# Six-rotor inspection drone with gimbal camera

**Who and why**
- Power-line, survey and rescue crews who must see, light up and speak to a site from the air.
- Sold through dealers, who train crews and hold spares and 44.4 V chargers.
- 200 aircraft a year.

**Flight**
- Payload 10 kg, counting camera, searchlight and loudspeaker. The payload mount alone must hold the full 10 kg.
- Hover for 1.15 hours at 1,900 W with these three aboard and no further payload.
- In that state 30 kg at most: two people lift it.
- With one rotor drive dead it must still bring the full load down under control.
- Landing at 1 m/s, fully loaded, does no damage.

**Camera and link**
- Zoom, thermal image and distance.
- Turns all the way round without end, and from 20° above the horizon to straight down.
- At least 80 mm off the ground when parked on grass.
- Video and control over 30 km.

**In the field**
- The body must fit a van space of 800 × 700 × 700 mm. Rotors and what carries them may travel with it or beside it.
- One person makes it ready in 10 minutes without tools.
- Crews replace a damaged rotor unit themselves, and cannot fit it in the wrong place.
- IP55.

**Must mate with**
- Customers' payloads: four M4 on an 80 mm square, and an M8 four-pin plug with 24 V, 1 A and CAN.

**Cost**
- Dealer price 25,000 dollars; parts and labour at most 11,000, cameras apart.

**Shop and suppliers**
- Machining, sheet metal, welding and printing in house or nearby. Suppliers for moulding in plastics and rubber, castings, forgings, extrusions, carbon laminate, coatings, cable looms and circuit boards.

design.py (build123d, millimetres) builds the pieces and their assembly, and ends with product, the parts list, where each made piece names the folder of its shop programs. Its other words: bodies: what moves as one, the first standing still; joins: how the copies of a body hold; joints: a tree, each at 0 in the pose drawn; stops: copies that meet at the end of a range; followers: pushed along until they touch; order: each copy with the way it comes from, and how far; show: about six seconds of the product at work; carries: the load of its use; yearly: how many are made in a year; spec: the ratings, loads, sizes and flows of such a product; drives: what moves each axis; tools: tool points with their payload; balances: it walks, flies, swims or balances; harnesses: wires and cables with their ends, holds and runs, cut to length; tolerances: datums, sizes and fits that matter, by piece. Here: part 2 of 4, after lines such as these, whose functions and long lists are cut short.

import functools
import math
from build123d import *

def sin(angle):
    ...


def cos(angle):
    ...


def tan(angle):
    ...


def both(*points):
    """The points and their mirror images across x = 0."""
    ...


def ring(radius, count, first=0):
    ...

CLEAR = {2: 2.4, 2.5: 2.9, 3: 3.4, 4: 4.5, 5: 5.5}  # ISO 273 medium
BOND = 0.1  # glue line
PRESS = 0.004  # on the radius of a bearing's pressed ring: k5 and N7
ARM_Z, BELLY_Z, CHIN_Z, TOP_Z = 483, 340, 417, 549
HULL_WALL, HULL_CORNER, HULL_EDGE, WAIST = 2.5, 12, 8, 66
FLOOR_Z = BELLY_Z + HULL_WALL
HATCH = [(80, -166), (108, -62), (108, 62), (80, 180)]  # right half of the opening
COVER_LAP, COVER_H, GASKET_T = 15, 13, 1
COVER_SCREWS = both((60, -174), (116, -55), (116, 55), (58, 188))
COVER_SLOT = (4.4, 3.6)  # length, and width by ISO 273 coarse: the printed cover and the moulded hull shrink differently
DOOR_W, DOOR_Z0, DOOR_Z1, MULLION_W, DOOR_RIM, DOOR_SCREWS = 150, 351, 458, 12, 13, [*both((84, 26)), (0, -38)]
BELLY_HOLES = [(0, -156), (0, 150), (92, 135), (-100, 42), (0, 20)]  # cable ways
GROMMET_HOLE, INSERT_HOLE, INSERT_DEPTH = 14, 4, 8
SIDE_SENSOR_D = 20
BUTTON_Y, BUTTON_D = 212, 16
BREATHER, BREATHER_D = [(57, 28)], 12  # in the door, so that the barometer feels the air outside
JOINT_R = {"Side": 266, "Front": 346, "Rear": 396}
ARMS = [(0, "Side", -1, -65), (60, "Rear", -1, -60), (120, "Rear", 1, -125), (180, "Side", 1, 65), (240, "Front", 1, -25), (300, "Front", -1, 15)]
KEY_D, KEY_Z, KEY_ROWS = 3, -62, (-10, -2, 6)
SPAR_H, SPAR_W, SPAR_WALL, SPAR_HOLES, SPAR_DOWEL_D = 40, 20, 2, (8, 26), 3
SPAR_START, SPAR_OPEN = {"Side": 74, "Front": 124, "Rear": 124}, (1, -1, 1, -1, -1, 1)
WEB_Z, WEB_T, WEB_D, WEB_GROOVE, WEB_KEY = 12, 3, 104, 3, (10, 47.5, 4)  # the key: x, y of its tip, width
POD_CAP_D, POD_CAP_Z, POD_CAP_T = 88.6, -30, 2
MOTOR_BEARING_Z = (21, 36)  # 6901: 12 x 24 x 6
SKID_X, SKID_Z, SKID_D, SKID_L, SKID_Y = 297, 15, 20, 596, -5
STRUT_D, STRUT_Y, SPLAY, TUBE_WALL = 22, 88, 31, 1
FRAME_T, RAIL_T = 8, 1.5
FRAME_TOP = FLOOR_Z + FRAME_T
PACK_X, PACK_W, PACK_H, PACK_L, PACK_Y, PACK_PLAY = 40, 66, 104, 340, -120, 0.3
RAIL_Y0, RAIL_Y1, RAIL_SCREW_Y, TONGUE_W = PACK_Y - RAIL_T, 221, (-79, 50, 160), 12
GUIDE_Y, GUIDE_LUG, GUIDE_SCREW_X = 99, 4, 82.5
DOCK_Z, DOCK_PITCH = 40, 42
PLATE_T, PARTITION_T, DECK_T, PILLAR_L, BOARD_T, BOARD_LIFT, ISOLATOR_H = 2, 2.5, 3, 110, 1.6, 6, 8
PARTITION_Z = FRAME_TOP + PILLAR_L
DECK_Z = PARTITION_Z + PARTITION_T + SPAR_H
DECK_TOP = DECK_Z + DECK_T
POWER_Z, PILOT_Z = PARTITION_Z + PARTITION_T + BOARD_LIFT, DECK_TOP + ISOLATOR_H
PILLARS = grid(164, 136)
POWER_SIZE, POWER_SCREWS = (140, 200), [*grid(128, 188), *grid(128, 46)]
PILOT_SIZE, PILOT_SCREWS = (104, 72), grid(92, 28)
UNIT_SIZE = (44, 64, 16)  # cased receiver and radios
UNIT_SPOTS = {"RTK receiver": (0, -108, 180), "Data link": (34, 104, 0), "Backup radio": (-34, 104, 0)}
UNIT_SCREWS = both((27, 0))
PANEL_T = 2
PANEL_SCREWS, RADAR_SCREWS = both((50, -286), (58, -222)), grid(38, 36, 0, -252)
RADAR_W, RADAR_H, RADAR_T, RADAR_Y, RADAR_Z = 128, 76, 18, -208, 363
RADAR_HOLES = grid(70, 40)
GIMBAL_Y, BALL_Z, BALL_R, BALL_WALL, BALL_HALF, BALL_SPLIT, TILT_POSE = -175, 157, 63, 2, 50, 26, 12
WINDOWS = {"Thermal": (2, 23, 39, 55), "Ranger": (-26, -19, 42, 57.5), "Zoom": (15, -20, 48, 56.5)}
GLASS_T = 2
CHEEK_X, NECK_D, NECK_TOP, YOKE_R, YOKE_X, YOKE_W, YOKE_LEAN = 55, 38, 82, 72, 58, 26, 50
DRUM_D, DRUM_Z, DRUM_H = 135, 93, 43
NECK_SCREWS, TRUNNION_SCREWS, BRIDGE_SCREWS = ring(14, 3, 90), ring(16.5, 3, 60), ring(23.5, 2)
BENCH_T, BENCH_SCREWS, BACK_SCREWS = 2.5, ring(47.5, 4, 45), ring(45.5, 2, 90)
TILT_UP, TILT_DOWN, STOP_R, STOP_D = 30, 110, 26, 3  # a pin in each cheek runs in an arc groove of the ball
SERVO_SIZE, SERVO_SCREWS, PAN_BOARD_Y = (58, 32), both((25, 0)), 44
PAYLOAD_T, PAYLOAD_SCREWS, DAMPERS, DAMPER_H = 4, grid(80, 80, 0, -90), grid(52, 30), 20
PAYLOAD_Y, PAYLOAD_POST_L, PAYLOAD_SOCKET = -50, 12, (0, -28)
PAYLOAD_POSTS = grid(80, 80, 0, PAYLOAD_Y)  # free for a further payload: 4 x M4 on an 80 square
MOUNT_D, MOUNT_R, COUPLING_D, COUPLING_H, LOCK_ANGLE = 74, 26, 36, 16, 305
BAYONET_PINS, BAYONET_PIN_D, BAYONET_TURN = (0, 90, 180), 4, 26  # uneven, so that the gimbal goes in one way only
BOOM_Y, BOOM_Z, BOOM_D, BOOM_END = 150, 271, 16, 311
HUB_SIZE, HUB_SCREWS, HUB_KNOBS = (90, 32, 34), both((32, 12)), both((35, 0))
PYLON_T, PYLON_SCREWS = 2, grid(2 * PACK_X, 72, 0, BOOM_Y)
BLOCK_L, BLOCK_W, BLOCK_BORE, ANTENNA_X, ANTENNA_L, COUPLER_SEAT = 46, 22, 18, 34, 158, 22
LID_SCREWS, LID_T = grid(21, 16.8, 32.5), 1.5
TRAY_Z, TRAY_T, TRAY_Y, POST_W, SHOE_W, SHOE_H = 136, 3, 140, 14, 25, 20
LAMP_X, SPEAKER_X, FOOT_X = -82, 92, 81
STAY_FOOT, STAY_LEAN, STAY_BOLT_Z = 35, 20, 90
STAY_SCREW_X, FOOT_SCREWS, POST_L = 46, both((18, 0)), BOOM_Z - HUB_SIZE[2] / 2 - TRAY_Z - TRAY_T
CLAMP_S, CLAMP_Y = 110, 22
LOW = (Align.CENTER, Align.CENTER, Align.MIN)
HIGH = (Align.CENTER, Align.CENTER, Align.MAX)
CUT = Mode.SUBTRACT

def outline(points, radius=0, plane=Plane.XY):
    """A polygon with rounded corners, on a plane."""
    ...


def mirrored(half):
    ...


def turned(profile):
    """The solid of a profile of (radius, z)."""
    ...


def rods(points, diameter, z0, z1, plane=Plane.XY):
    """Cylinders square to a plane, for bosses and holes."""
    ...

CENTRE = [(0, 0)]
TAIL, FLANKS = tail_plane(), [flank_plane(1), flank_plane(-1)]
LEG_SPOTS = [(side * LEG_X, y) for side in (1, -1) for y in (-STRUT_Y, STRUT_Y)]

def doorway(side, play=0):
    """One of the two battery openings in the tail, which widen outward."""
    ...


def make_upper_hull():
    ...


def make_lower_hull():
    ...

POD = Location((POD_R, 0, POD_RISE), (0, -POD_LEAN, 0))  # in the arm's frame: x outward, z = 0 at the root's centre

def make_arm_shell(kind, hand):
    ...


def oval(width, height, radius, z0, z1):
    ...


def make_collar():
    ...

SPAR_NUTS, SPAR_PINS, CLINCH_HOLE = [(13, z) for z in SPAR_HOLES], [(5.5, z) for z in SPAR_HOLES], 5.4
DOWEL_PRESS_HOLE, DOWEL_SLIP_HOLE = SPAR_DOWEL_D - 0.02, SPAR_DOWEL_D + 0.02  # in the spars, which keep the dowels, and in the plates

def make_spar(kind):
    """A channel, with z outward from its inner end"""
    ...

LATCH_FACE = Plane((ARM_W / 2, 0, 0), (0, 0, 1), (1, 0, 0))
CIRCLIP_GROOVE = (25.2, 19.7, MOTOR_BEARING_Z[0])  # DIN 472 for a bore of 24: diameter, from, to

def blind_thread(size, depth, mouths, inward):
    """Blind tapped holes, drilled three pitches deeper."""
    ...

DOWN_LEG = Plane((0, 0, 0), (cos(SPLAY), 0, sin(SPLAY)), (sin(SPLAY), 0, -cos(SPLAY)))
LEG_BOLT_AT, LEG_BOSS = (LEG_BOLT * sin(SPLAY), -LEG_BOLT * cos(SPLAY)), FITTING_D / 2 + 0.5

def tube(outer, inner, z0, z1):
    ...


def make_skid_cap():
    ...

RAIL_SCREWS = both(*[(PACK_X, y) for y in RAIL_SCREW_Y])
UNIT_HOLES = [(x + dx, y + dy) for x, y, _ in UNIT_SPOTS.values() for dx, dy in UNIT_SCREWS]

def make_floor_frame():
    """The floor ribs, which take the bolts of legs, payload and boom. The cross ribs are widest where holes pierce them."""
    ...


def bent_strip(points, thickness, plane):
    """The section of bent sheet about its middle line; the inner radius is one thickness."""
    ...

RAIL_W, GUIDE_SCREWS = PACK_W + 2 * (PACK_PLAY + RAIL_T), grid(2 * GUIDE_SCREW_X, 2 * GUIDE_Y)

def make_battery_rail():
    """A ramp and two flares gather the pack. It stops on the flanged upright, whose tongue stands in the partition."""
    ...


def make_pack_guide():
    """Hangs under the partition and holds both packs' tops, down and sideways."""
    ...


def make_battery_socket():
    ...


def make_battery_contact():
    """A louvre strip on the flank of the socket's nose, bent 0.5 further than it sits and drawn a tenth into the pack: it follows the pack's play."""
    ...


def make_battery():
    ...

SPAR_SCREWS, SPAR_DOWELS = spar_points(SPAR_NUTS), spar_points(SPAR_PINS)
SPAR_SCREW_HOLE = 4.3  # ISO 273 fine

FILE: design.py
def centre_plate(thickness):
    """A ladder whose bars join the six spars."""
    half = [(42, 122), (52, 138), (80, 138), (89, 122), (89, 30), (106.5, 12)]
    with BuildPart() as part:
        with BuildSketch():
            add(outline(mirrored([*[(x, -y) for x, y in half], *half[::-1]]), 5))
            with Locations((0, 56), (0, -56)):
                RectangleRounded(118, 72, 10, mode=CUT)
        extrude(amount=thickness)
        add([rods(SPAR_SCREWS, SPAR_SCREW_HOLE, 0, thickness), rods(SPAR_DOWELS, DOWEL_SLIP_HOLE, 0, thickness)], mode=CUT)
    return part.part


def make_partition():
    with BuildPart() as part:
        add(centre_plate(PARTITION_T))
        with Locations(*both((PACK_X, RAIL_Y0 + RAIL_T / 2))):
            add(oval(28, 16, 5, 0, PARTITION_T))
            Box(TONGUE_W + 1, RAIL_T + 0.3, PARTITION_T, align=LOW, mode=CUT)
        add([rods(PILLARS, CLEAR[4], 0, PARTITION_T), rods(POWER_SCREWS, 2.5, 0, PARTITION_T), rods(GUIDE_SCREWS, 3, 0, PARTITION_T)], mode=CUT)
    return part.part


def make_deck():
    with BuildPart() as part:
        add(centre_plate(DECK_T))
        add(rods([*PILOT_SCREWS, *UNIT_HOLES], 3, 0, DECK_T), mode=CUT)
    return part.part


def board_outline(size, corner):
    x, y = size[0] / 2, size[1] / 2
    return mirrored([(x - corner, -y), (x, corner - y), (x, y - corner), (x - corner, y)])


def board(size, corner, screws, hole):
    with BuildPart() as part:
        extrude(outline(board_outline(size, corner)), BOARD_T)
        add(rods(screws, hole, 0, BOARD_T), mode=CUT)
    return part.part


POWER_BOARD, PILOT_BOARD, SERVO_BOARD = (POWER_SIZE, 2, POWER_SCREWS, 2.7), (PILOT_SIZE, 2, PILOT_SCREWS, 3.2), (SERVO_SIZE, 4.5, SERVO_SCREWS, 2.7)
INLETS = [(x + dx, -90, net) for x in (PACK_X, -PACK_X) for dx, net in ((8, "BAT-"), (-8, "VBAT"))]
TERMINAL_H, TERMINAL_PINS, LUG_T = 6.5, [(4.43 * i, 4.43 * j) for i in (-1, 0, 1) for j in (-1, 0, 1)], 1.5


def make_power_board():
    with BuildPart() as part:
        add(board(*POWER_BOARD))
        add(rods([(x + u, y + v) for x, y, _ in INLETS for u, v in TERMINAL_PINS], 1.85, 0, BOARD_T), mode=CUT)
    return part.part


def make_power_terminal():
    with BuildPart() as part:
        Box(10.5, 10.5, TERMINAL_H, align=LOW)
        add(rods(TERMINAL_PINS, 1.5, -3, 0))
        add(rods(CENTRE, 5, 0.5, TERMINAL_H), mode=CUT)
    return part.part


def make_autopilot_board():
    return board(*PILOT_BOARD)


def make_servo_board():
    return board(*SERVO_BOARD)


def make_autopilot_cover():
    """Keeps draught and light off the inertial sensors and the barometer."""
    with BuildPart() as part:
        add([oval(101, 42, 4, 0, 2), oval(82, 42, 4, 2, 9)])
        add([oval(79, 39, 2.5, 0, 7.5), rods([(30, 12)], 2, 7, 9), rods(PILOT_SCREWS, CLEAR[3], 0, 2)], mode=CUT)
    return part.part


UNIT_JACKS, UNIT_SOCKET_Y = both((11, 8)), -24


def make_cased_unit():
    """A receiver or radio: two SMA jacks at the back, a bus socket on top."""
    width, length, height = UNIT_SIZE
    with BuildPart() as part:
        add([oval(width, length, 3, 0, height), oval(width + 19, 12, 4, 0, 3), rods(UNIT_JACKS, 6.3, -length / 2, -length / 2 - 6, Plane.XZ)])
        with Locations((0, 6, height)):
            with GridLocations(6, 0, 6, 1):
                Box(3, 40, 4, mode=CUT)
        add(rods(UNIT_SCREWS, CLEAR[3], 0, 3), mode=CUT)
    return part.part


def hatch_outline(grow, z):
    with BuildSketch(Plane.XY.offset(z)) as sketch:
        add(outline(mirrored(HATCH)))
        offset(amount=grow, kind=Kind.INTERSECTION)
        fillet(sketch.vertices(), 24 + grow)
    return sketch.sketch


COVER_T = 2.5


def make_top_cover():
    with BuildPart() as part:
        extrude(hatch_outline(COVER_LAP, GASKET_T), COVER_T)
        loft([hatch_outline(3, GASKET_T + COVER_T), hatch_outline(-12, COVER_H)])
        loft([hatch_outline(1, GASKET_T), hatch_outline(-13, COVER_H - 2)], mode=CUT)
        with Locations((0, 7, COVER_H - 1.5)):  # ribs
            Box(1.5, 310, 4, align=HIGH)
            with GridLocations(0, 64, 1, 5):
                Box(140, 1.5, 4, align=HIGH)
        add(rods(COVER_SCREWS, 6.4, 0, GASKET_T))
        with BuildSketch():  # the slots run lengthwise at the ends and crosswise at the sides, so that they centre the cover
            for x, y in COVER_SCREWS:
                with Locations((x, y)):
                    SlotOverall(*COVER_SLOT, rotation=90 if abs(y) > abs(x) else 0)
        extrude(amount=6, mode=CUT)
    return part.part


FOAM_T = 1.5


def make_cover_gasket():
    with BuildPart() as part:
        extrude(hatch_outline(COVER_LAP - 0.5, 0), FOAM_T)
        extrude(hatch_outline(2, 0), FOAM_T, mode=CUT)
        add(rods(COVER_SCREWS, 7, 0, FOAM_T), mode=CUT)
    return part.part


DOOR, PADS, PAD_D, PAD_T = mirrored([(80, -61.5), (95, 64)]), both((PACK_X, FRAME_TOP + DOCK_Z)), 20, 3
PACK_END = Plane.XZ.offset(-PACK_Y - PACK_L)


def make_battery_door():
    with BuildPart() as part:
        add([doorway(side, 0.5) - doorway(side, 2.5) for side in (1, -1)])  # deep rims keep it flat on its gasket
        split(bisect_by=TAIL.offset(-DOOR_RIM), keep=Keep.TOP)
        add(rods(PADS, PAD_D + 5, -PACK_PLAY, -4, PACK_END))  # two ribbed posts press the packs home through pads, and stop them on their rims
        add(rods(PADS, PAD_D + 1, 0, 1 - PAD_T, PACK_END), mode=CUT)
        for x, z in PADS:
            y = PACK_Y + PACK_L + 3
            extrude(outline([(y, z - 12), (y + 13, DOOR_Z0 + 2), (300, DOOR_Z0 + 2), (300, DOOR_Z1 - 1), (y + 48, DOOR_Z1 - 1), (y + 28, z + 22), (y, z + 12)], plane=Plane.YZ.offset(x)), 0.8, both=True)
            extrude(outline([(x + u, v) for u, v in mirrored([(12, y), (33, y + 24), (33, 300)])], plane=Plane.XY.offset(z)), 0.8, both=True)
        split(bisect_by=TAIL.offset(GASKET_T + 1), keep=Keep.BOTTOM)
        extrude(outline(DOOR, 8, TAIL.offset(GASKET_T)), COVER_T)
        add([rods(DOOR_SCREWS, CLEAR[4], 0, 5, TAIL), rods(BREATHER, BREATHER_D + 0.3, 0, 5, TAIL)], mode=CUT)
    return part.part


def make_breather():
    with BuildPart() as part:
        add([rods(CENTRE, BREATHER_D, -7, 0), hexagon(16, 0, 3), rods(CENTRE, 15, 3, 6)])
    return part.part


def make_battery_pad():
    return rods(CENTRE, PAD_D, 0, PAD_T)


def make_door_gasket():
    with BuildPart() as part:
        with BuildSketch():
            RectangleRounded(DOOR_W + 8.6, 122, 8)
            RectangleRounded(DOOR_W + 1, 114.4, 4, mode=CUT)
        extrude(amount=FOAM_T)
    return part.part


def make_rivet_nut():
    return turned([(2, -9), (0, -9), (0, -10), (3, -10), (3, 0), (4.5, 0), (4.5, GASKET_T), (2, GASKET_T)])


def make_grommet(hole, wall):
    r = hole / 2
    return turned([(r - 1.5, -1.5), (r + 1.5, -1.5), (r + 1.5, 0), (r, 0), (r, wall), (r + 1.5, wall), (r + 1.5, wall + 1.5), (r - 1.5, wall + 1.5)])


def make_power_button():
    return turned([(0, -24), (6, -24), (6, -12), (BUTTON_D / 2, -12), (BUTTON_D / 2, 0), (9.5, 0), (8.5, 2), (6, 2), (6, 1.5), (0, 1.5)])


def make_side_sensor():
    return turned([(0, -16), (SIDE_SENSOR_D / 2, -16), (SIDE_SENSOR_D / 2, BOND), (13, BOND), (12, 2), (8, 2), (8, 1), (0, 1)])


def make_stereo_camera():
    with BuildPart() as part:
        add([oval(68, 24, 6, -11, 0), oval(90, 14, 5, -3, 0)])
        add([rods(both((24, 0)), 12, -11, -10), rods(both((PACK_X, 0)), CLEAR[3], -3, 0)], mode=CUT)
    return part.part


def make_satellite_antenna():
    return turned([(0, -6), (5.9, -6), (5.9, 0), (11.5, 0), (10.8, 42), (9, 44), (0, 44)])


def make_backup_receiver():
    return turned([(0, -6), (5.9, -6), (5.9, 0), (20, 0), (18.6, 21), (16, 24), (0, 24)])


# ---------------------------------------------------------------- nose

def make_nose_panel():
    with BuildPart() as part:
        extrude(outline(mirrored([(58, -294), (68, -210)]), 6), PANEL_T)
        add(rods([*PANEL_SCREWS, *RADAR_SCREWS], CLEAR[3], 0, PANEL_T), mode=CUT)
    return part.part


RADAR_BACK = Plane((0, RADAR_Y, RADAR_Z), (1, 0, 0), (0, -1, 0))


def make_radar_bracket():
    y, z = RADAR_Y + PLATE_T / 2, CHIN_Z - PANEL_T - PLATE_T / 2
    with BuildPart() as part:
        extrude(bent_strip([(-279, z), (y, z), (y, RADAR_Z - 27)], PLATE_T, Plane.YZ), 49, both=True)
        add([rods(RADAR_SCREWS, CLEAR[3], z - 2, z + 2), rods(RADAR_HOLES, CLEAR[3], -3, 1, RADAR_BACK)], mode=CUT)
    return part.part


def make_radar():
    with BuildPart() as part:
        Box(RADAR_W, RADAR_H, RADAR_T, align=LOW)
        fillet(part.edges().filter_by(Axis.Y).group_by(Axis.Z)[-1], 9)
        with Locations((0, 0, 8)):
            Box(RADAR_W - 20, RADAR_H, RADAR_T, align=LOW, mode=CUT)
        add(rods(RADAR_HOLES, 3, 0, 7), mode=CUT)
    return part.part


def make_radome():
    with BuildPart() as part:
        with Locations((0, 0, 8)):
            Box(RADAR_W - 20, RADAR_H, RADAR_T - 7, align=LOW)
        chamfer(part.edges().group_by(Axis.Z)[-1], 0.8)
        add(rods(both((50, -24), (50, -6), (50, 24)), 3, RADAR_T, RADAR_T + 1), mode=CUT)
    return part.part


# ---------------------------------------------------------------- boom and tray

def make_pylon():
    """From the belly, in front of the hub; the second stands behind it."""
    y, z = -(HUB_SIZE[1] + PYLON_T) / 2, BELLY_Z - BOOM_Z - PYLON_T / 2
    with BuildPart() as part:
        extrude(bent_strip([(-44, z), (y, z), (y, -15)], PYLON_T, Plane.YZ), 49, both=True)
        for side in (1, -1):
            extrude(outline([(side * x, h) for x, h in [(49, 54), (28, 38), (44, 17), (44, -16), (55, -16), (55, 54)]], plane=Plane.XZ), 30, mode=CUT)
        add(rods([(0, 30), (0, 47), *both((16, 26), (20, 49))], 11, 0, 30, Plane.XZ), mode=CUT)
        add([rods(HUB_SCREWS, CLEAR[4], 0, 30, Plane.XZ), rods([(x, y - BOOM_Y) for x, y in PYLON_SCREWS[:2]], CLEAR[4], z - 2, z + 2)], mode=CUT)
    return part.part


HUB_FLOOR, HUB_CABLES, HUB_CABLE_D, BOOM_SEAT = -11, both((15, -3)), 12, BOOM_D + BOND


def make_boom_hub():
    length, width, height = HUB_SIZE
    with BuildPart() as part:
        add(oval(length, width, 2, -height / 2, height / 2))
        add([oval(52, 24, 6, HUB_FLOOR, height), rods(CENTRE, BOOM_SEAT, -length, length, Plane.YZ)], mode=CUT)
        add([rods(CENTRE, CLEAR[5], -height, 0), rods(HUB_CABLES, HUB_CABLE_D, -height, 0), rods(HUB_KNOBS, 4, -height, 0)], mode=CUT)
        add([blind_thread(4, 8, [(x, side * width / 2, z) for x, z in HUB_SCREWS], (0, -side, 0)) for side in (1, -1)], mode=CUT)
    return part.part


COUPLER = [(5.5, -14), (7.5, -14), (BOOM_D / 2, -13.5), (BOOM_D / 2, 0), (16, 0), (16, 4), (10, 4), (10, 51), (9.3, 52), (BOOM_SEAT / 2, 52), (BOOM_SEAT / 2, COUPLER_SEAT), (5.5, COUPLER_SEAT)]
COUPLER_RING = [(10.05, 15), (12.5, 15), (13.5, 16), (13.5, 29), (12.5, 30), (10.05, 30)]
BOOM_TUBE_L = BOOM_END - BLOCK_L + BLOCK_BORE - HUB_SIZE[0] / 2 - COUPLER_SEAT


def make_boom_coupler():
    return turned(COUPLER)


def make_coupler_ring():
    return turned(COUPLER_RING)


def make_boom_tube():
    return tube(BOOM_D, BOOM_D - 2 * TUBE_WALL, 0, BOOM_TUBE_L)


BLOCK_FLOOR = -5


def make_antenna_block():
    with BuildPart() as part:
        with Locations((BLOCK_L / 2, 0)):
            add(oval(BLOCK_L, BLOCK_W, 2, -BLOCK_W / 2, BLOCK_W / 2))
        with Locations((27, 0)):
            add(oval(26, 11.5, 3.5, BLOCK_FLOOR, BLOCK_W), mode=CUT)
        add([rods(CENTRE, BOOM_SEAT, 0, BLOCK_BORE, Plane.YZ), rods([(ANTENNA_X, 0)], 6, -BLOCK_W, 0)], mode=CUT)
        add(blind_thread(2, 5, [(x, y, BLOCK_W / 2) for x, y in LID_SCREWS], (0, 0, -1)), mode=CUT)
    return part.part


def make_block_lid():
    with BuildPart() as part:
        with Locations((BLOCK_L / 2, 0)):
            add(oval(BLOCK_L, BLOCK_W, 2, 0, LID_T))
        add(rods(LID_SCREWS, 2.2, 0, LID_T), mode=CUT)
    return part.part


def antenna(stud, body):
    """A rod antenna hanging from its threaded base."""
    return turned([(0, stud + 4), (1.5, stud + 4), (1.5, stud), (3, stud), (3, 0), *body, (0, body[-1][1])])


def make_link_antenna():
    return antenna(6, [(6, 0), (6, -4), (4.5, -5), (4.5, -10), (7, -12), (7, 18 - ANTENNA_L), (8, 18 - ANTENNA_L), (8, -ANTENNA_L)])


def make_whip_antenna():
    return antenna(11, [(5, 0), (5, -22), (4.5, -23), (4.5, -62), (5, -63), (5, -135), (2.5, -190), (2, -208)])


def make_stub_antenna():
    return antenna(11, [(5, 0), (5, -12), (4, -14), (3.5, -50)])


TRAY_FEET = [(x + dx, 0) for x in (-FOOT_X, FOOT_X) for dx, _ in FOOT_SCREWS]
STAY_SCREWS = both((STAY_SCREW_X, BOOM_Y - TRAY_Y))


def make_tray():
    with BuildPart() as part:
        add(oval(214, 48, 6, 0, TRAY_T))
        add([rods(TRAY_FEET, CLEAR[3], 0, TRAY_T), rods(STAY_SCREWS, 3, 0, TRAY_T), rods([(0, BOOM_Y - TRAY_Y)], CLEAR[5], 0, TRAY_T)], mode=CUT)
    return part.part


def make_tray_post():
    with BuildPart() as part:
        Box(POST_W, POST_W, POST_L, align=LOW)
        add([blind_thread(5, 12, [(0, 0, 0)], (0, 0, 1)), blind_thread(5, 12, [(0, 0, POST_L)], (0, 0, -1))], mode=CUT)
        add(rods([(0, STAY_BOLT_Z)], CLEAR[3], -POST_W, POST_W, Plane.YZ), mode=CUT)
    return part.part


def make_post_shoe():
    with BuildPart() as part:
        with BuildSketch():
            RectangleRounded(SHOE_W, SHOE_W, 4)
        extrude(amount=SHOE_H, taper=6)
        Box(POST_W + 4 * BOND, POST_W + 4 * BOND, SHOE_H, align=LOW, mode=CUT)
    return part.part


def make_tray_stay():
    mid, x = RAIL_T / 2, (POST_W + RAIL_T) / 2
    with BuildPart() as part:
        extrude(bent_strip([(STAY_SCREW_X + 6, mid), (STAY_FOOT, mid), (x, mid + (STAY_FOOT - x) / tan(STAY_LEAN)), (x, STAY_BOLT_Z + 6)], RAIL_T, Plane.XZ), 6, both=True)
        add([rods([(STAY_SCREW_X, 0)], CLEAR[3], 0, 2), rods([(0, STAY_BOLT_Z)], CLEAR[3], 0, POST_W, Plane.YZ)], mode=CUT)
    return part.part


LAMP_SIZE, SPEAKER_SIZE, FOOT_H = (84, 44, 21), (84, 66, 24), 17


def oval_face(size, x):
    return Plane((x, 0, FOOT_H + size[1] / 2), (1, 0, 0), (0, -1, 0))


def oval_housing(size, x):
    """A housing on its foot, with a recess in front."""
    with BuildPart() as part:
        with Locations(oval_face(size, x)):
            add(oval(*size, -22, 22))
        fillet(part.edges().group_by(Axis.Y)[-1], 12)
        add([oval(52, 36, 5, 0, 10), oval(34, 24, 5, 10, FOOT_H + 4)])
        with Locations(oval_face(size, x)):
            add(oval(size[0] - 5, size[1] - 5, size[2] - 2.5, 19, 22), mode=CUT)
        with Locations((0, -13, 10)):  # cooling fins on the neck
            with GridLocations(4.5, 0, 5, 1):
                Box(2, 6, FOOT_H - 11, align=LOW)
        add(rods(FOOT_SCREWS, 3, 0, 7), mode=CUT)
    return part.part


def make_searchlight():
    return oval_housing(LAMP_SIZE, LAMP_X + FOOT_X)


def make_searchlight_lens():
    with BuildPart() as part:
        with Locations(oval_face(LAMP_SIZE, LAMP_X + FOOT_X)):
            add(oval(LAMP_SIZE[0] - 5, LAMP_SIZE[1] - 5, LAMP_SIZE[2] - 2.5, 19, 23))
        fillet(part.edges().group_by(Axis.Y)[0], 1)
    return part.part


def make_loudspeaker():
    with BuildPart() as part:
        add(oval_housing(SPEAKER_SIZE, SPEAKER_X - FOOT_X))
        with Locations(oval_face(SPEAKER_SIZE, SPEAKER_X - FOOT_X)):
            add(turned([(7, 19), (11, 0), (15, 0), (28, 19)]), mode=CUT)  # horn
    return part.part


# ---------------------------------------------------------------- gimbal: the origin is the ball's centre

DAMPER_HOLES = [(x, y + GIMBAL_Y) for x, y in DAMPERS]


def make_payload_plate():
    with BuildPart() as part:
        with BuildSketch():
            add(outline(mirrored([(35, -198), (48, -138), (48, -2)]), 7))
            for y, length in ((-92, 72), (PAYLOAD_SOCKET[1], 32)):
                with Locations((0, y)):
                    RectangleRounded(64, length, 10, mode=CUT)
            with Locations(BELLY_HOLES[0]):
                Circle(11, mode=CUT)
        extrude(amount=PAYLOAD_T)
        add([rods([*PAYLOAD_SCREWS, *PAYLOAD_POSTS], CLEAR[4], 0, PAYLOAD_T), rods(DAMPER_HOLES, 3, 0, PAYLOAD_T)], mode=CUT)
    return part.part


def make_payload_socket():
    with BuildPart() as part:
        add([rods(CENTRE, 8, 0, 8), hexagon(11, -3, 0), rods(CENTRE, 10, -10, -3)])
    return part.part


DRUM_TOP, MOUNT_TOP = DRUM_Z + DRUM_H, BELLY_Z - PAYLOAD_T - DAMPER_H - BALL_Z
LOCK_Z, CONTACT_Z, BASE_TOP, DRUM_SCREW_ANGLES = DRUM_TOP + 8, DRUM_TOP + COUPLING_H, DRUM_Z + 5, (30, 150, 270)
BRIDGE_DOWEL_ANGLE, BRIDGE_SLOT = 14, (2.8, 2.2)  # one dowel places the bridge; the other clocks it, in a slot that points at the first
PAN_BEARING_Z, PAN_MOTOR_Z, SLIP_RING_Z, BRIDGE_Z, BRIDGE_DOWELS = (94, 103), 109, 108, 125, ring(23.5, 2, BRIDGE_DOWEL_ANGLE)
# The middle line of a bayonet slot, up from and beside its pin; it ends in a dip that keeps the pin when the lock screw is out
BAYONET_SLOT, BAYONET_W = [(-0.4, 0), (0.3, 0), (0.3, -10.7), (-12, -10.7), (-12, -8.1), (0.3, -8.1)], 5
LOCK_SEAT_D, LOCK_OFFSET = 6, 0.4  # the screw's cone bears on the upper flank of its seat, and draws the drum up against the mount
MOUNT = [(COUPLING_D / 2 + 0.8, DRUM_TOP), (MOUNT_R, DRUM_TOP), (MOUNT_R, MOUNT_TOP - 4), (MOUNT_D / 2, MOUNT_TOP - 4), (MOUNT_D / 2, MOUNT_TOP), (14, MOUNT_TOP),
         (14, CONTACT_Z + 1.2), (COUPLING_D / 2, CONTACT_Z + 1.2), (COUPLING_D / 2, DRUM_TOP + 0.8)]
DRUM = [(66, DRUM_Z), (DRUM_D / 2, DRUM_Z), (DRUM_D / 2, DRUM_TOP - 1), (DRUM_D / 2 - 1, DRUM_TOP), (COUPLING_D / 2 - 0.03, DRUM_TOP), (COUPLING_D / 2 - 0.03, DRUM_TOP + COUPLING_H - 1),
        (COUPLING_D / 2 - 1, DRUM_TOP + COUPLING_H), (12.5, DRUM_TOP + COUPLING_H), (12.5, DRUM_TOP - 2), (65.5, DRUM_TOP - 2), (65.5, BASE_TOP), (66, BASE_TOP)]
# Two 6803 bearings, 17 x 26 x 5, and a stator of 40. The upper outer ring slides, and a wave washer between the two takes out their play
PAN_BASE = [(12, DRUM_Z), (65.95, DRUM_Z), (65.95, BASE_TOP), (27, BASE_TOP), (27, BRIDGE_Z), (20.5, BRIDGE_Z), (20.02, BRIDGE_Z - 0.5), (20.02, PAN_MOTOR_Z),
            (13.5, PAN_MOTOR_Z), (13.01, PAN_MOTOR_Z - 0.5), (13.01, 100), (13 - PRESS, 99.5), (13 - PRESS, 94), (12, 94)]
PAN_SHAFT = [(6.5, NECK_TOP - 2), (8.4, NECK_TOP - 2), (8.9, NECK_TOP - 1.5), (8.9, NECK_TOP), (24, NECK_TOP), (32, 89), (32, 92), (9.8, 92), (9.8, 94), (8.5, 94),
             (8.5, BRIDGE_Z - 5.7), (7.75, BRIDGE_Z - 5), (7.75, BRIDGE_Z - 3), (7, BRIDGE_Z - 3), (6.5, BRIDGE_Z - 4.5)]
PAN_BOARD_SCREWS, BASE_POCKETS = [(x, y + PAN_BOARD_Y) for x, y in SERVO_SCREWS], ring(46, 8, 22.5)[4:]


def radial(angle, z):
    return Plane((0, 0, z), (0, 0, 1), (cos(angle), sin(angle), 0))


def make_gimbal_mount():
    with BuildPart() as part:
        add(turned(MOUNT))
        with BuildSketch(*[radial(angle, LOCK_Z).offset(11) for angle in BAYONET_PINS]):
            for start, stop in zip(BAYONET_SLOT, BAYONET_SLOT[1:]):
                SlotCenterPoint((Vector(start) + Vector(stop)) / 2, stop, BAYONET_W)
        extrude(amount=MOUNT_R, mode=CUT)
        add([rods(DAMPERS, CLEAR[3], MOUNT_TOP - 4, MOUNT_TOP), rods(CENTRE, 5, 0, 30, radial(LOCK_ANGLE, LOCK_Z))], mode=CUT)
    return part.part


def make_lock_screw():
    """Its knob stands clear of the drum's rim; z runs from the pan axis."""
    apex = (COUPLING_D - LOCK_SEAT_D) / 2 + LOCK_OFFSET
    return turned([(0, apex + 0.6), (0.6, apex + 0.6), (2.5, apex + 2.5), (2.5, 29), (4, 29), (4, 70), (7, 70), (7, 77), (6, 78), (0, 78)])


def make_contact_pads():
    return turned([(0, -5), (12.4, -5), (12.4, 0), (14.9, 0), (14.9, 0.8), (0, 0.8)])


def make_contact_block():
    """Its six gilt spring pins stand on the drum's pads, which press them in by 1."""
    top = MOUNT_TOP - CONTACT_Z
    with BuildPart() as part:
        add([turned([(0, 2), (13.9, 2), (13.9, top), (16, top), (15, top + 1), (0, top + 1)]), rods(ring(9, 6), 1.5, 0.8, 2)])
    return part.part


def make_drum():
    with BuildPart() as part:
        add(turned(DRUM))
        add([rods(CENTRE, BAYONET_PIN_D, 0, 30, radial(angle, LOCK_Z)) for angle in BAYONET_PINS], mode=CUT)
        with Locations(radial(LOCK_ANGLE, LOCK_Z - LOCK_OFFSET).offset(COUPLING_D / 2)):
            add(turned([(0, 0), (LOCK_SEAT_D / 2, 0), (1, 1 - LOCK_SEAT_D / 2), (1, -3.4), (0, -4)]), mode=CUT)
        add([rods(CENTRE, 2.2, 60, 70, radial(angle, DRUM_Z + 2.5)) for angle in DRUM_SCREW_ANGLES], mode=CUT)
    return part.part


def make_pan_base():
    with BuildPart() as part:
        add(turned(PAN_BASE))
        add([rods(BASE_POCKETS, 30, DRUM_Z + 1.5, BASE_TOP), rods(PAN_BOARD_SCREWS, 2.5, DRUM_Z, BASE_TOP)], mode=CUT)
        add(blind_thread(2.5, 6, [(x, y, BRIDGE_Z) for x, y in BRIDGE_SCREWS], (0, 0, -1)), mode=CUT)
        with Locations(*[(x, y, BRIDGE_Z) for x, y in BRIDGE_DOWELS]):
            add(turned([(0, 0), (1, 0), (1, -5), (0, -5.6)]), mode=CUT)
        for plane in (radial(angle, DRUM_Z + 2.5) for angle in DRUM_SCREW_ANGLES):
            add(blind_thread(2, 5, [plane.offset(66).origin], -plane.z_dir), mode=CUT)
    return part.part


NECK_SCREW_Z = NECK_TOP + 5


def make_pan_shaft():
    with BuildPart() as part:
        add(turned(PAN_SHAFT))
        add([rods(NECK_SCREWS, CLEAR[3], NECK_TOP, 92), rods(NECK_SCREWS, 6, NECK_SCREW_Z, 92)], mode=CUT)
    return part.part


def make_slip_ring_bridge():
    with BuildPart() as part:
        with BuildSketch():
            RectangleRounded(54, 17, 3)
            Circle(12)
            Circle(6.5, mode=CUT)
            with Locations(BRIDGE_DOWELS[1]):
                SlotOverall(*BRIDGE_SLOT, rotation=BRIDGE_DOWEL_ANGLE, mode=CUT)
        extrude(amount=PLATE_T)
        add([rods(BRIDGE_SCREWS, CLEAR[2.5], 0, PLATE_T), rods(BRIDGE_DOWELS[:1], 2.02, 0, PLATE_T)], mode=CUT)
    return part.part


def make_torque_stator():
    """Frameless, 40 x 7, twelve slots."""
    with BuildPart() as part:
        add(tube(40, 36, 0, 7))
        with BuildSketch(Plane.XY.offset(0.3)):
            with PolarLocations(15.5, 12):
                Rectangle(6, 5.6)
        extrude(amount=6.7)
    return part.part


def make_torque_rotor():
    return tube(24, 17.04, 0, 7)


PAN_SPACER = [(8.55, 108), (9.8, 108), (9.8, 109.5), (8.55, 109.5)]
PAN_SLEEVE = [(8.55, 99), (9.8, 99), (9.8, 103), (8.55, 103)]
SPRING_SEAT = [(10.6, 99), (12.9, 99), (12.9, 101.8), (10.6, 101.8)]


def make_pan_spacer():
    return turned(PAN_SPACER)


def make_pan_sleeve():
    return turned(PAN_SLEEVE)


def make_spring_seat():
    return turned(SPRING_SEAT)

def make_wave_washer():
    """Three waves of 0.25 strip, fitted 1.2 high and drawn a tenth into either seat."""
    crests = [Spline(*[(x, y, 0.475 + 0.575 * cos(45 * k)) for k, (x, y) in enumerate(ring(r, 24))], periodic=True).edge() for r in (10.8, 12.7)]
    with BuildPart() as part:
        add(Solid.extrude(Face.make_surface_from_curves(*crests), (0, 0, 0.25)))
    return part.part


def make_pan_encoder():
    with BuildPart() as part:
        with Locations((0, 14)):
            add(oval(10, 10, 1, -2, 0))
        add(tube(24, 14, -2, 0))
    return part.part


def make_slip_ring():
    top = BRIDGE_Z + PLATE_T
    return turned([(0, SLIP_RING_Z), (6.2, SLIP_RING_Z), (6.2, top), (11, top), (11, top + 1.5), (6.2, top + 1.5), (6.2, top + 5), (0, top + 5)])


def ball_zone(radius, half, edge=0):
    """A sphere with a flat on either side."""
    with BuildPart() as part:
        with BuildSketch(Plane.XZ) as profile:
            Circle(radius)
            Rectangle(2 * half, radius + 1, align=(Align.CENTER, Align.MAX), mode=Mode.INTERSECT)
            if edge:
                fillet([v for v in profile.vertices() if v.Y < -1], edge)
        revolve(axis=Axis.X)
    return part.part


YOKE_PLANE = Plane.XY.rotated((YOKE_LEAN, 0, 0))
TRUNNION_PLANES = [Plane((0, 0, 0), YOKE_PLANE.y_dir, (side, 0, 0)) for side in (1, -1)]  # x toward the yoke's arm
NECK_PLUG, STOP_PIN, STOP_PIN_X = radial(280, NECK_TOP - 3).offset(NECK_D / 2 - 1), (-STOP_R, 0), BALL_HALF - 1.5


def yoke_band(wall=0):
    """The fork behind the ball and its spine up to the neck; with a wall, the cable duct in them."""
    with BuildPart() as part:
        with Locations(YOKE_PLANE * Pos(0, 8 if wall else 22)):
            Box(2 * YOKE_R, YOKE_R, YOKE_W - 8 * wall, align=(Align.CENTER, Align.MIN, Align.CENTER))
        extrude(outline([(0, 0), (90 * cos(YOKE_LEAN), 90 * sin(YOKE_LEAN)), (0, 90)], plane=Plane.YZ), 15 - 6 * wall, both=True)
        add(ball_zone(YOKE_R - wall, YOKE_X - wall, 16 - wall), mode=Mode.INTERSECT)
        add(ball_zone(BALL_R + 1 + 2.4 * wall, BALL_HALF + 1 + 2.4 * wall, wall), mode=CUT)
    return part.part


def make_yoke():
    with BuildPart() as part:
        add(rods(CENTRE, NECK_D, 55, NECK_TOP))
        add(ball_zone(BALL_R + 1.5, BALL_HALF), mode=CUT)
        add(tube(NECK_D + 2, NECK_D - 1.2, 75, 76), mode=CUT)
        add(yoke_band())
        add(ball_zone(BALL_R, CHEEK_X) - ball_zone(BALL_R + 1, BALL_HALF + 1))
        add([yoke_band(1.1), rods(CENTRE, 18, BALL_R + 4, NECK_TOP), rods(NECK_SCREWS, 4, NECK_TOP - 7, NECK_TOP)], mode=CUT)
        for plane in TRUNNION_PLANES:
            add([rods(CENTRE, 25.2, BALL_HALF, BALL_R, plane), rods(TRUNNION_SCREWS, 3, BALL_HALF, BALL_R, plane), rods([STOP_PIN], STOP_D + BOND, BALL_HALF, BALL_R, plane)], mode=CUT)
        add([rods(CENTRE, 1.75, -10, 0, NECK_PLUG), rods(CENTRE, 4.4, 0, 2, NECK_PLUG)], mode=CUT)  # the port through which the ball is purged with dry gas
    return part.part


def make_yoke_cap():
    with BuildPart() as part:
        with BuildSketch(Plane.XZ):
            Circle(BALL_R)
            with Locations((0, CHEEK_X)):
                Rectangle(BALL_R, BALL_R, align=Align.MIN, mode=Mode.INTERSECT)
            add(outline([(0, CHEEK_X), (20.7, CHEEK_X), (20.7, CHEEK_X + 2.6), (8, CHEEK_X + 6), (0, CHEEK_X + 6)]), mode=CUT)
        revolve(axis=Axis.Z)
        with Locations((21.7, 0, CHEEK_X)):
            Box(20, YOKE_W + 0.6, 10, align=(Align.MIN, Align.CENTER, Align.MIN), mode=CUT)
    return part.part


# It slides into a 6801 bearing, 12 x 21 x 5, and carries a rotor of 17 bore
TILT_BEARING_X, TILT_SEAT_R, TILT_MOTOR_X, TILT_STATOR_R, CABLE_SLOT_X = 35, 10.52, 42, 20.05, 53.6
TRUNNION = [(4.5, 34), (5.6, 34), (5.99, 34.4), (5.99, 40), (7.3, 40), (7.3, 41), (8.5, 41.5), (8.5, 49), (12.5, 49), (12.5, CHEEK_X), (20.5, CHEEK_X), (20.5, CHEEK_X + 2), (4.5, CHEEK_X + 2)]


def make_trunnion():
    with BuildPart() as part:
        add(turned(TRUNNION))
        with Locations((0, 0, CABLE_SLOT_X)):
            Box(30, 8, 10, align=(Align.MIN, Align.CENTER, Align.MIN), mode=CUT)  # cable slot
        with Locations(*[(x, y, CHEEK_X + 2) for x, y in TRUNNION_SCREWS]):
            CounterSinkHole(1.1, 2.24, 2, 90)
    return part.part


def window_plane(name):
    """The flat round a window, with z outward."""
    x, z, _, flat = WINDOWS[name]
    centre = Vector(x, -math.sqrt(flat ** 2 - x ** 2 - z ** 2), z)
    return Plane(centre, z_dir=centre)


def window_prism(name, grow, z0, z1):
    """A window's outline: round, and cut straight where the next flat meets it."""
    plane = window_plane(name)
    with BuildPart() as part:
        with BuildSketch(plane.offset(z0)):
            Circle(WINDOWS[name][2] / 2 + grow)
            for other in (window_plane(n) for n in WINDOWS if n != name):
                toward = Vector(other.z_dir.dot(plane.x_dir), other.z_dir.dot(plane.y_dir))
                reach = (other.origin - plane.origin).dot(other.z_dir) / toward.length - 1.6 + grow
                with Locations(Location(toward.normalized() * reach, math.degrees(math.atan2(toward.Y, toward.X)))):
                    Rectangle(40, 80, align=(Align.MIN, Align.CENTER), mode=CUT)
        extrude(amount=z1 - z0)
    return part.part


def make_window(name):
    return window_prism(name, 0, -GLASS_T, 0)


REARWARD = Plane((0, 0, 0), (1, 0, 0), (0, 1, 0))
BENCH_Y, TILT_LEAD = BALL_SPLIT - BENCH_T, ring(15, 1, YOKE_LEAN - TILT_POSE)[0]


def ball_rim(inset, y0, y1):
    """The outline of the ball's split, made smaller by inset."""
    with BuildPart() as part:
        with BuildSketch(REARWARD.offset(y0)):
            Circle(math.sqrt(BALL_R ** 2 - BALL_SPLIT ** 2) - inset)
            Rectangle(2 * (BALL_HALF - inset), 2 * BALL_R, mode=Mode.INTERSECT)
        extrude(amount=y1 - y0)
    return part.part


def stop_tracks(width, depth):
    """In both flats: the way of the stop pins, which meet its ends at the ends of the tilt."""
    play = math.degrees(0.3 / STOP_R)
    with BuildPart() as part:
        with BuildSketch(Plane.YZ.offset(-BALL_HALF), Plane.YZ.offset(BALL_HALF - depth)):
            with BuildLine(mode=Mode.PRIVATE):
                arc = CenterArc((0, 0), STOP_R, YOKE_LEAN + 180 - TILT_DOWN + play, TILT_UP + TILT_DOWN - 2 * play)
            SlotArc(arc, width)
        extrude(amount=depth)
    return part.part


def make_ball_front():
    with BuildPart() as room:
        add(ball_zone(BALL_R - BALL_WALL, BALL_HALF - BALL_WALL))
        for name in WINDOWS:
            split(bisect_by=window_plane(name).offset(-GLASS_T - 1.5), keep=Keep.BOTTOM)
        for plane in TRUNNION_PLANES:
            add([rods(CENTRE, 44, TILT_MOTOR_X - 2.5, BALL_R, plane), rods(CENTRE, 26, TILT_BEARING_X - 2, BALL_R, plane)], mode=CUT)
        add([rods([*BENCH_SCREWS, *BACK_SCREWS], 8, BENCH_Y - 10, BENCH_Y, REARWARD), stop_tracks(STOP_D + 4.6, 3.5)], mode=CUT)
        with Locations(*[REARWARD * Location((x, y, BENCH_Y), math.degrees(math.atan2(y, x))) for x, y in [*BENCH_SCREWS, *BACK_SCREWS]]):
            Box(16, 5, 10, align=(Align.MIN, Align.CENTER, Align.MAX), mode=CUT)  # ribs from the bosses to the wall
        add(ball_rim(-5, BALL_SPLIT - 3, BALL_SPLIT + 1) - ball_rim(5, BALL_SPLIT - 3, BALL_SPLIT + 1), mode=CUT)
    with BuildPart() as part:
        add(ball_zone(BALL_R, BALL_HALF))
        for name in WINDOWS:
            split(bisect_by=window_plane(name), keep=Keep.BOTTOM)
        add(room.part, mode=CUT)
        split(bisect_by=REARWARD.offset(BALL_SPLIT - BOND), keep=Keep.BOTTOM)
        add(ball_rim(1, BALL_SPLIT - GASKET_T, BALL_SPLIT), mode=CUT)  # the gasket's groove, and inside it the lip that centres the back
        add(ball_rim(3.9, BALL_SPLIT - 2, BALL_SPLIT + 2) - ball_rim(5, BALL_SPLIT - 2, BALL_SPLIT + 2))
        for name in WINDOWS:
            add([window_prism(name, BOND, -GLASS_T, 1), window_prism(name, -2, -5, 0)], mode=CUT)
        with Locations(*TRUNNION_PLANES):
            add(turned([(0, 30), (9.4, 30), (9.4, TILT_BEARING_X), (TILT_SEAT_R, TILT_BEARING_X), (TILT_SEAT_R, 41), (17, 41), (17, TILT_MOTOR_X), (TILT_STATOR_R, TILT_MOTOR_X), (TILT_STATOR_R, 49.5), (21, 50.4), (0, 50.4)]), mode=CUT)
        add([rods([TILT_LEAD], 5, -TILT_MOTOR_X, TILT_MOTOR_X, Plane.YZ), stop_tracks(STOP_D + 0.6, 2)], mode=CUT)
        add(rods([*BENCH_SCREWS, *BACK_SCREWS], 2.3, BENCH_Y - 11, BALL_SPLIT, REARWARD), mode=CUT)
    return part.part


def ball_back_casting():
    with BuildPart() as room:
        add(ball_zone(BALL_R - BALL_WALL, BALL_HALF - BALL_WALL))
        add(ball_rim(3.7, 0, BALL_R), mode=Mode.INTERSECT)
        add(rods(BACK_SCREWS, 13, 0, BALL_R, REARWARD), mode=CUT)
    with BuildPart() as part:
        add(ball_zone(BALL_R, BALL_HALF))
        add([room.part, rods(BACK_SCREWS, 7.6, BALL_SPLIT + 2.5, BALL_R, REARWARD)], mode=CUT)
        split(bisect_by=REARWARD.offset(BALL_SPLIT), keep=Keep.TOP)
    return part.part


def make_ball_back():
    """The cameras' heat sink: its two bosses are screwed down on the bench, and the rotor wash cools it."""
    with BuildPart() as part:
        add(ball_back_casting())
        add(rods(BACK_SCREWS, 3.2, 0, BALL_R, REARWARD), mode=CUT)
    return part.part


def make_ball_gasket():
    with BuildPart() as part:
        with Locations(REARWARD.location.inverse()):
            add(ball_rim(1.1, 0, FOAM_T))
            add(ball_rim(3.8, 0, FOAM_T), mode=CUT)
    return part.part


# Sensors on the bench: x, z, width, height, length, lens diameter and length
SENSORS = {"Zoom": (12, -18, 34, 33, 46, 30, 17), "Thermal": (2, 21, 26, 26, 34, 24, 28), "Ranger": (-19.5, -19, 22, 24, 44, 18, 20)}
SENSOR_SCREWS = {name: [(x + side * (width / 2 - 4), -z - math.copysign(height / 2 - 4, z)) for side in (1, -1)] for name, (x, z, width, height, *_) in SENSORS.items()}


def make_sensor(name):
    """Built on the bench's front face, with z rearward and y down."""
    x, z, width, height, length, lens_d, lens_l = SENSORS[name]
    with BuildPart() as part:
        with Locations((x, -z)):
            add([oval(width, height, 2, -length, 0), rods(CENTRE, lens_d, -length - lens_l, -length)])
            add(rods(CENTRE, lens_d - 4, -length - lens_l, 1.5 - length - lens_l), mode=CUT)
        add(rods(SENSOR_SCREWS[name], 2, -5, 0), mode=CUT)
    return part.part


def make_optical_bench():
    with BuildPart() as part:
        with BuildSketch():
            Circle(52)
            Rectangle(80, 110, mode=Mode.INTERSECT)
            with Locations(*both((34, -14))):
                RectangleRounded(24, 16, 4, mode=CUT)  # cable way
            for name, screws in SENSOR_SCREWS.items():
                with Locations((SENSORS[name][0], screws[0][1])):
                    RectangleRounded(SENSORS[name][2] - 14, 9, 2, mode=CUT)
        extrude(amount=BENCH_T)
        add([rods([*BENCH_SCREWS, *BACK_SCREWS], 3.2, 0, BENCH_T), rods(SERVO_SCREWS, 2.5, 0, BENCH_T), rods(sum(SENSOR_SCREWS.values(), []), CLEAR[2], 0, BENCH_T)], mode=CUT)
    return part.part


# ---------------------------------------------------------------- standard parts

def hexagon(flats, z0, z1):
    with BuildPart() as part:
        with BuildSketch(Plane.XY.offset(z0)):
            RegularPolygon(flats / 2, 6, major_radius=False)
        extrude(amount=z1 - z0)
    return part.part


@functools.cache
def make_screw(name):
    """By its standard's name, such as ISO4762 M3x8."""
    standard, size = name.split()
    d, length = map(float, size.lstrip("M").split("x"))
    cap = {2: 1.9, 2.5: 2.25, 3: 2.75, 4: 3.5, 5: 4.25}.get(d)
    head = {"ISO4762": [(d / 2, 0), (cap, 0), (cap, d)],
            "ISO7380": [(d / 2, 0), (0.95 * d, 0), (0.95 * d, 0.1 * d), (0.75 * d, 0.36 * d), (0.42 * d, 0.55 * d)],
            "ISO10642": [(d / 2, -0.62 * d), (1.12 * d, 0)],
            "TAPPING": [(d / 2, 0), (0.95 * d, 0), (0.95 * d, 0.48 * d), (0.62 * d, 0.83 * d)]}[standard]
    top = head[-1][1]
    with BuildPart() as part:
        add(turned([(0, -length), (0.38 * d, -length), (d / 2, 0.12 * d - length), *head, (0, top)]))
        add(hexagon((0.8 if standard == "ISO4762" else 0.63) * d, top - 0.4 * d, top), mode=CUT)
    return part.part


def make_thumb_screw(length):
    return turned([(0, -length), (2, -length), (2, 0), (4, 0), (4, 4), (7, 4), (7, 8), (6.3, 8.7), (0, 8.7)])


def make_nut(d, flats, height):
    with BuildPart() as part:
        add(hexagon(flats, 0, height))
        add(rods(CENTRE, d, 0, height), mode=CUT)
    return part.part


def make_standoff(d, flats, length, stud):
    with BuildPart() as part:
        add([hexagon(flats, 0, length), rods(CENTRE, d, -stud, 0)])
        add(rods(CENTRE, d, max(length - 10, 0.8), length), mode=CUT)
    return part.part


def make_damper(diameter, height):
    """A waisted silicone mount: M3 stud below, M3 socket on top."""
    r = diameter / 2
    return turned([(0, -4), (1.5, -4), (1.5, 0), (r, 0), (r, 0.2 * height), (0.8 * r, height / 2), (r, 0.8 * height), (r, height), (1.5, height), (1.5, height - 5.5), (0, height - 5.5)])


def make_dowel(d, length):
    return turned([(0, 0), (0.4 * d, 0), (d / 2, 0.1 * d), (d / 2, length - 0.1 * d), (0.4 * d, length), (0, length)])


def make_o_ring(bore, cord):
    with BuildPart() as part:
        Torus((bore + cord) / 2, cord / 2)
    return part.part


def make_circlip():
    with BuildPart() as part:
        add(tube(CIRCLIP_GROOVE[0], 20, -1.2, 0))
        Box(20, 4, 4, align=(Align.MIN, Align.CENTER, Align.CENTER), mode=CUT)
    return part.part


def make_bearing_rings(bore, outside, width):
    depth = 0.32 * (outside - bore)
    return tube(bore + depth, bore, 0, width), tube(outside, bore + depth + 0.6, 0, width)


# ---------------------------------------------------------------- where things stand

FLIP, HALF_TURN, HOME = Rot(180, 0, 0), Rot(0, 0, 180), Location()
ARM_AT = [Rot(0, 0, bearing) * Pos(0, 0, ARM_Z) for bearing, *_ in ARMS]
POD_AT = [arm * POD for arm in ARM_AT]
ROTOR_AT = [pod * Rot(0, 0, arm[3]) for pod, arm in zip(POD_AT, ARMS)]
JOINT_AT = [at * Plane((JOINT_R[kind], 0, 0), (0, flank, 0), (1, 0, 0)).location for at, (_, kind, flank, _) in zip(ARM_AT, ARMS)]
LATCH_AT = [at * LATCH_FACE.location for at in JOINT_AT]
SPAR_AT = [at * Plane((SPAR_START[arm[1]], -side * SPAR_W / 2, 0), (0, 0, -side), (1, 0, 0)).location for at, arm, side in zip(ARM_AT, ARMS, SPAR_OPEN)]
LEG_AT = [Pos(x, y, BELLY_Z) * (HOME if x > 0 else HALF_TURN) for x, y in LEG_SPOTS]
STRUT_AT = [leg * DOWN_LEG.location for leg in LEG_AT]
SKID_AT = [Pos(side * SKID_X, SKID_Y, SKID_Z) * Rot(90, 0, 0) for side in (1, -1)]
CLAMP_AT = [leg * Pos(DOWN_LEG.z_dir * CLAMP_S) for leg in LEG_AT[1::2]]
LEG_BOLT_SPOTS = [Pos(x + math.copysign(LEG_BOLT_AT[0], x), y, BELLY_Z + LEG_BOLT_AT[1]) * Rot(90, 0, 0) for x, y in LEG_SPOTS]
DOCK_AT = [Pos(x, RAIL_Y0, FRAME_TOP + DOCK_Z) * REARWARD.location for x in (PACK_X, -PACK_X)]
UNIT_AT = {name: Location((x, y, DECK_TOP), turn) for name, (x, y, turn) in UNIT_SPOTS.items()}
BOOM, TRAY, GIMBAL = Pos(0, BOOM_Y, BOOM_Z), Pos(0, TRAY_Y, TRAY_Z), Pos(0, GIMBAL_Y, BALL_Z)
POST = Pos(0, BOOM_Y, TRAY_Z + TRAY_T)
COUPLER_AT = [BOOM * turn * Pos(HUB_SIZE[0] / 2, 0, 0) * Rot(0, 90, 0) for turn in (HOME, HALF_TURN)]
BLOCK_AT = [BOOM * turn * Pos(BOOM_END - BLOCK_L, 0, 0) for turn in (HOME, HALF_TURN)]
BALL = GIMBAL * Rot(TILT_POSE, 0, 0)
BENCH = BALL * REARWARD.location * Pos(0, 0, BENCH_Y)
TRUNNION_AT = [GIMBAL * plane.location for plane in TRUNNION_PLANES]
SERVO_LIFT = 5
SERVO_AT = [GIMBAL * Pos(0, PAN_BOARD_Y, BASE_TOP + SERVO_LIFT), BENCH * Pos(0, 0, BENCH_T + SERVO_LIFT)]
POD_STANDOFF = WEB_Z - POD_CAP_Z - POD_CAP_T

# Every screw in a metal thread is set with threadlocker, and the propeller screws come with a locking patch; neither is listed as a join
# The latch screws are M3x8 cut to 7, so that they end short of the sockets' bores
SCREWS = {
    "Latch screw": "ISO7380 M3x7", "Plug screw": "TAPPING 2.2x9.5", "Receptacle screw": "ISO7380 M2.5x6", "Motor screw": "ISO4762 M4x10", "Shaft screw": "ISO4762 M4x10",
    "Propeller screw": "ISO7380 M3x18", "Controller screw": "ISO4762 M3x16", "Pod screw": "ISO7380 M3x8", "Leg screw": "ISO7380 M4x16", "Leg bolt": "ISO7380 M5x35",
    "Rail screw": "ISO7380 M3x6", "Dock screw": "ISO7380 M3x8", "Power board screw": "ISO4762 M2.5x5", "Deck screw": "ISO7380 M4x8", "Autopilot screw": "ISO7380 M3x8",
    "Radio screw": "ISO7380 M3x6", "Cover screw": "ISO7380 M3x10", "Stereo screw": "ISO7380 M3x10", "Panel screw": "ISO7380 M3x8", "Bracket screw": "ISO4762 M3x10",
    "Radar screw": "ISO7380 M3x8", "Pylon screw": "ISO7380 M4x10", "Hub screw": "ISO7380 M4x8", "Lid screw": "ISO4762 M2x6", "Post screw": "ISO7380 M5x14",
    "Stay screw": "ISO7380 M3x5", "Stay bolt": "ISO4762 M3x22", "Foot screw": "ISO7380 M3x8", "Payload screw": "ISO7380 M4x12", "Mount screw": "ISO4762 M3x8",
    "Drum screw": "ISO4762 M2x6", "Bridge screw": "ISO4762 M2.5x6", "Servo board screw": "ISO4762 M2.5x5", "Neck screw": "ISO4762 M3x10", "Trunnion screw": "ISO10642 M2x6",
    "Ball screw": "TAPPING 2.9x9.5", "Sensor screw": "ISO4762 M2x6", "Spar screw": "ISO7380 M4x8", "Pillar screw": "ISO7380 M4x8", "Guide screw": "ISO7380 M3x8",
    "Terminal screw": "ISO7380 M5x6", "Back screw": "TAPPING 2.9x13", "Purge screw": "TAPPING 2.2x6.5"}


def placed(piece, frames, points=CENTRE, z=0, turn=HOME):
    """Copies of a piece at the points, in each of the frames."""
    return [frame * Pos(x, y, z) * turn * piece for frame in frames for x, y in points]


def screws(name, *where):
    return placed(make_screw(SCREWS[name]), *where)


def shells(kind, hand):
    """The halves stand one glue line apart."""
    return placed(make_arm_shell(kind, hand), [at for at, arm in zip(ARM_AT, ARMS) if arm[1] == kind], [(0, BOND / 2 if hand == "left" else -BOND / 2)])


def spars(kind):
    return placed(make_spar(kind), [at for at, arm in zip(SPAR_AT, ARMS) if arm[1] == kind])


if __name__ == "__main__":
    collar, skid_cap, cased_unit, torque_stator, torque_rotor = make_collar(), make_skid_cap(), make_cased_unit(), make_torque_stator(), make_torque_rotor()
    motor_rings, pan_rings, tilt_rings = make_bearing_rings(12, 24, 6), make_bearing_rings(17, 26, 5), make_bearing_rings(12, 21, 5)
    insert, key_pin, pair = tube(INSERT_HOLE, 3, -6, 0), make_dowel(KEY_D, 8), (HOME, HALF_TURN)
    clinch_nut = turned([(2, -0.9), (CLINCH_HOLE / 2, -0.9), (CLINCH_HOLE / 2, 0), (3.95, 0), (3.95, 2), (2, 2)])
    nut_seats = [at * Plane((side * (SPAR_H / 2 - SPAR_WALL), y, z), z_dir=(-side, 0, 0)).location for at in SPAR_AT for side in (1, -1) for y, z in SPAR_NUTS]
    motor_seats, pan_seats = [pod * Pos(0, 0, z) for pod in POD_AT for z in MOTOR_BEARING_Z], [GIMBAL * Pos(0, 0, z) for z in PAN_BEARING_Z]
    inlets, guide_seats = [(x, y) for x, y, _ in INLETS], [(0, -GUIDE_Y), (0, GUIDE_Y)]
    assembly = Compound(children=[
        HOME * make_lower_hull(),  # Lower hull-1
        HOME * make_upper_hull(),  # Upper hull-1
        *placed(insert, [HOME], [*PANEL_SCREWS, *RADAR_SCREWS], CHIN_Z, FLIP),  # Nose insert
        *placed(insert, [HOME], COVER_SCREWS, TOP_Z),  # Cover insert
        Pos(0, 0, TOP_Z) * make_cover_gasket(),  # Cover gasket-1
        Pos(0, 0, TOP_Z) * make_top_cover(),  # Top cover-1
        *screws("Cover screw", [HOME], COVER_SCREWS, TOP_Z + GASKET_T + COVER_T),  # Cover screw
        TAIL.location * make_door_gasket(),  # Door gasket-1
        HOME * make_battery_door(),  # Battery door-1
        *placed(make_breather(), [TAIL.location], BREATHER, GASKET_T + COVER_T),  # Breather
        *placed(make_nut(BREATHER_D, 15, 3), [TAIL.location], BREATHER, GASKET_T, FLIP),  # Breather nut
        *placed(make_rivet_nut(), [TAIL.location], DOOR_SCREWS),  # Rivet nut
        *placed(make_battery_pad(), [PACK_END.location], PADS, 1 - PAD_T),  # Battery pad
        *placed(tube(9, 4.3, 0, 0.8), [TAIL.location], DOOR_SCREWS, GASKET_T + COVER_T),  # Sealing washer
        *placed(make_thumb_screw(10), [TAIL.location], DOOR_SCREWS, GASKET_T + COVER_T + 0.8),  # Door screw
        *placed(make_grommet(GROMMET_HOLE, HULL_WALL), [HOME], BELLY_HOLES[:4], BELLY_Z),  # Grommet
        Pos(0, 0, FLOOR_Z) * make_floor_frame(),  # Floor frame-1
        *placed(make_battery_rail(), [HOME], both((PACK_X, 0)), FRAME_TOP),  # Battery rail
        *screws("Rail screw", [HOME], RAIL_SCREWS, FRAME_TOP + RAIL_T),  # Rail screw
        *placed(make_battery_socket(), DOCK_AT),  # Battery socket
        *placed(make_battery_contact(), [dock * turn for dock in DOCK_AT for turn in pair]),  # Battery contact
        *screws("Dock screw", DOCK_AT, both((DOCK_PITCH / 2, 0)), RAIL_T),  # Dock screw
        *placed(make_battery(), [HOME], both((PACK_X, PACK_Y)), FRAME_TOP + RAIL_T),  # Battery
        *placed(make_standoff(4, 7, PILLAR_L, 6), [HOME], PILLARS, FRAME_TOP),  # Pillar
        Pos(0, 0, PARTITION_Z) * make_partition(),  # Partition-1
        *screws("Pillar screw", [HOME], PILLARS, PARTITION_Z + PARTITION_T),  # Pillar screw
        *placed(make_pack_guide(), [HOME], guide_seats, PARTITION_Z),  # Pack guide
        *screws("Guide screw", [HOME], GUIDE_SCREWS, PARTITION_Z - GUIDE_LUG, FLIP),  # Guide screw
        *spars("Side"),  # Side spar
        *spars("Rear"),  # Rear spar
        *spars("Front"),  # Front spar
        *placed(clinch_nut, nut_seats),  # Clinch nut
        *placed(make_dowel(SPAR_DOWEL_D, 45), [HOME], SPAR_DOWELS, PARTITION_Z),  # Spar dowel
        *screws("Spar screw", [HOME], SPAR_SCREWS, PARTITION_Z, FLIP),  # Spar screw
        *placed(make_standoff(2.5, 4.5, BOARD_LIFT, 3), [HOME], POWER_SCREWS, PARTITION_Z + PARTITION_T),  # Board standoff
        Pos(0, 0, POWER_Z) * make_power_board(),  # Power board-1
        *screws("Power board screw", [HOME], POWER_SCREWS, POWER_Z + BOARD_T),  # Power board screw
        *placed(make_power_terminal(), [HOME], inlets, POWER_Z + BOARD_T),  # Power terminal
        *screws("Terminal screw", [HOME], inlets, POWER_Z + BOARD_T + TERMINAL_H + LUG_T),  # Terminal screw
        Pos(0, 0, DECK_Z) * make_deck(),  # Deck-1
        *screws("Deck screw", [HOME], SPAR_SCREWS, DECK_TOP),  # Deck screw
        *placed(make_damper(7, ISOLATOR_H), [HOME], PILOT_SCREWS, DECK_TOP),  # Isolator
        Pos(0, 0, PILOT_Z) * make_autopilot_board(),  # Autopilot board-1
        Pos(0, 0, PILOT_Z + BOARD_T) * make_autopilot_cover(),  # Autopilot cover-1
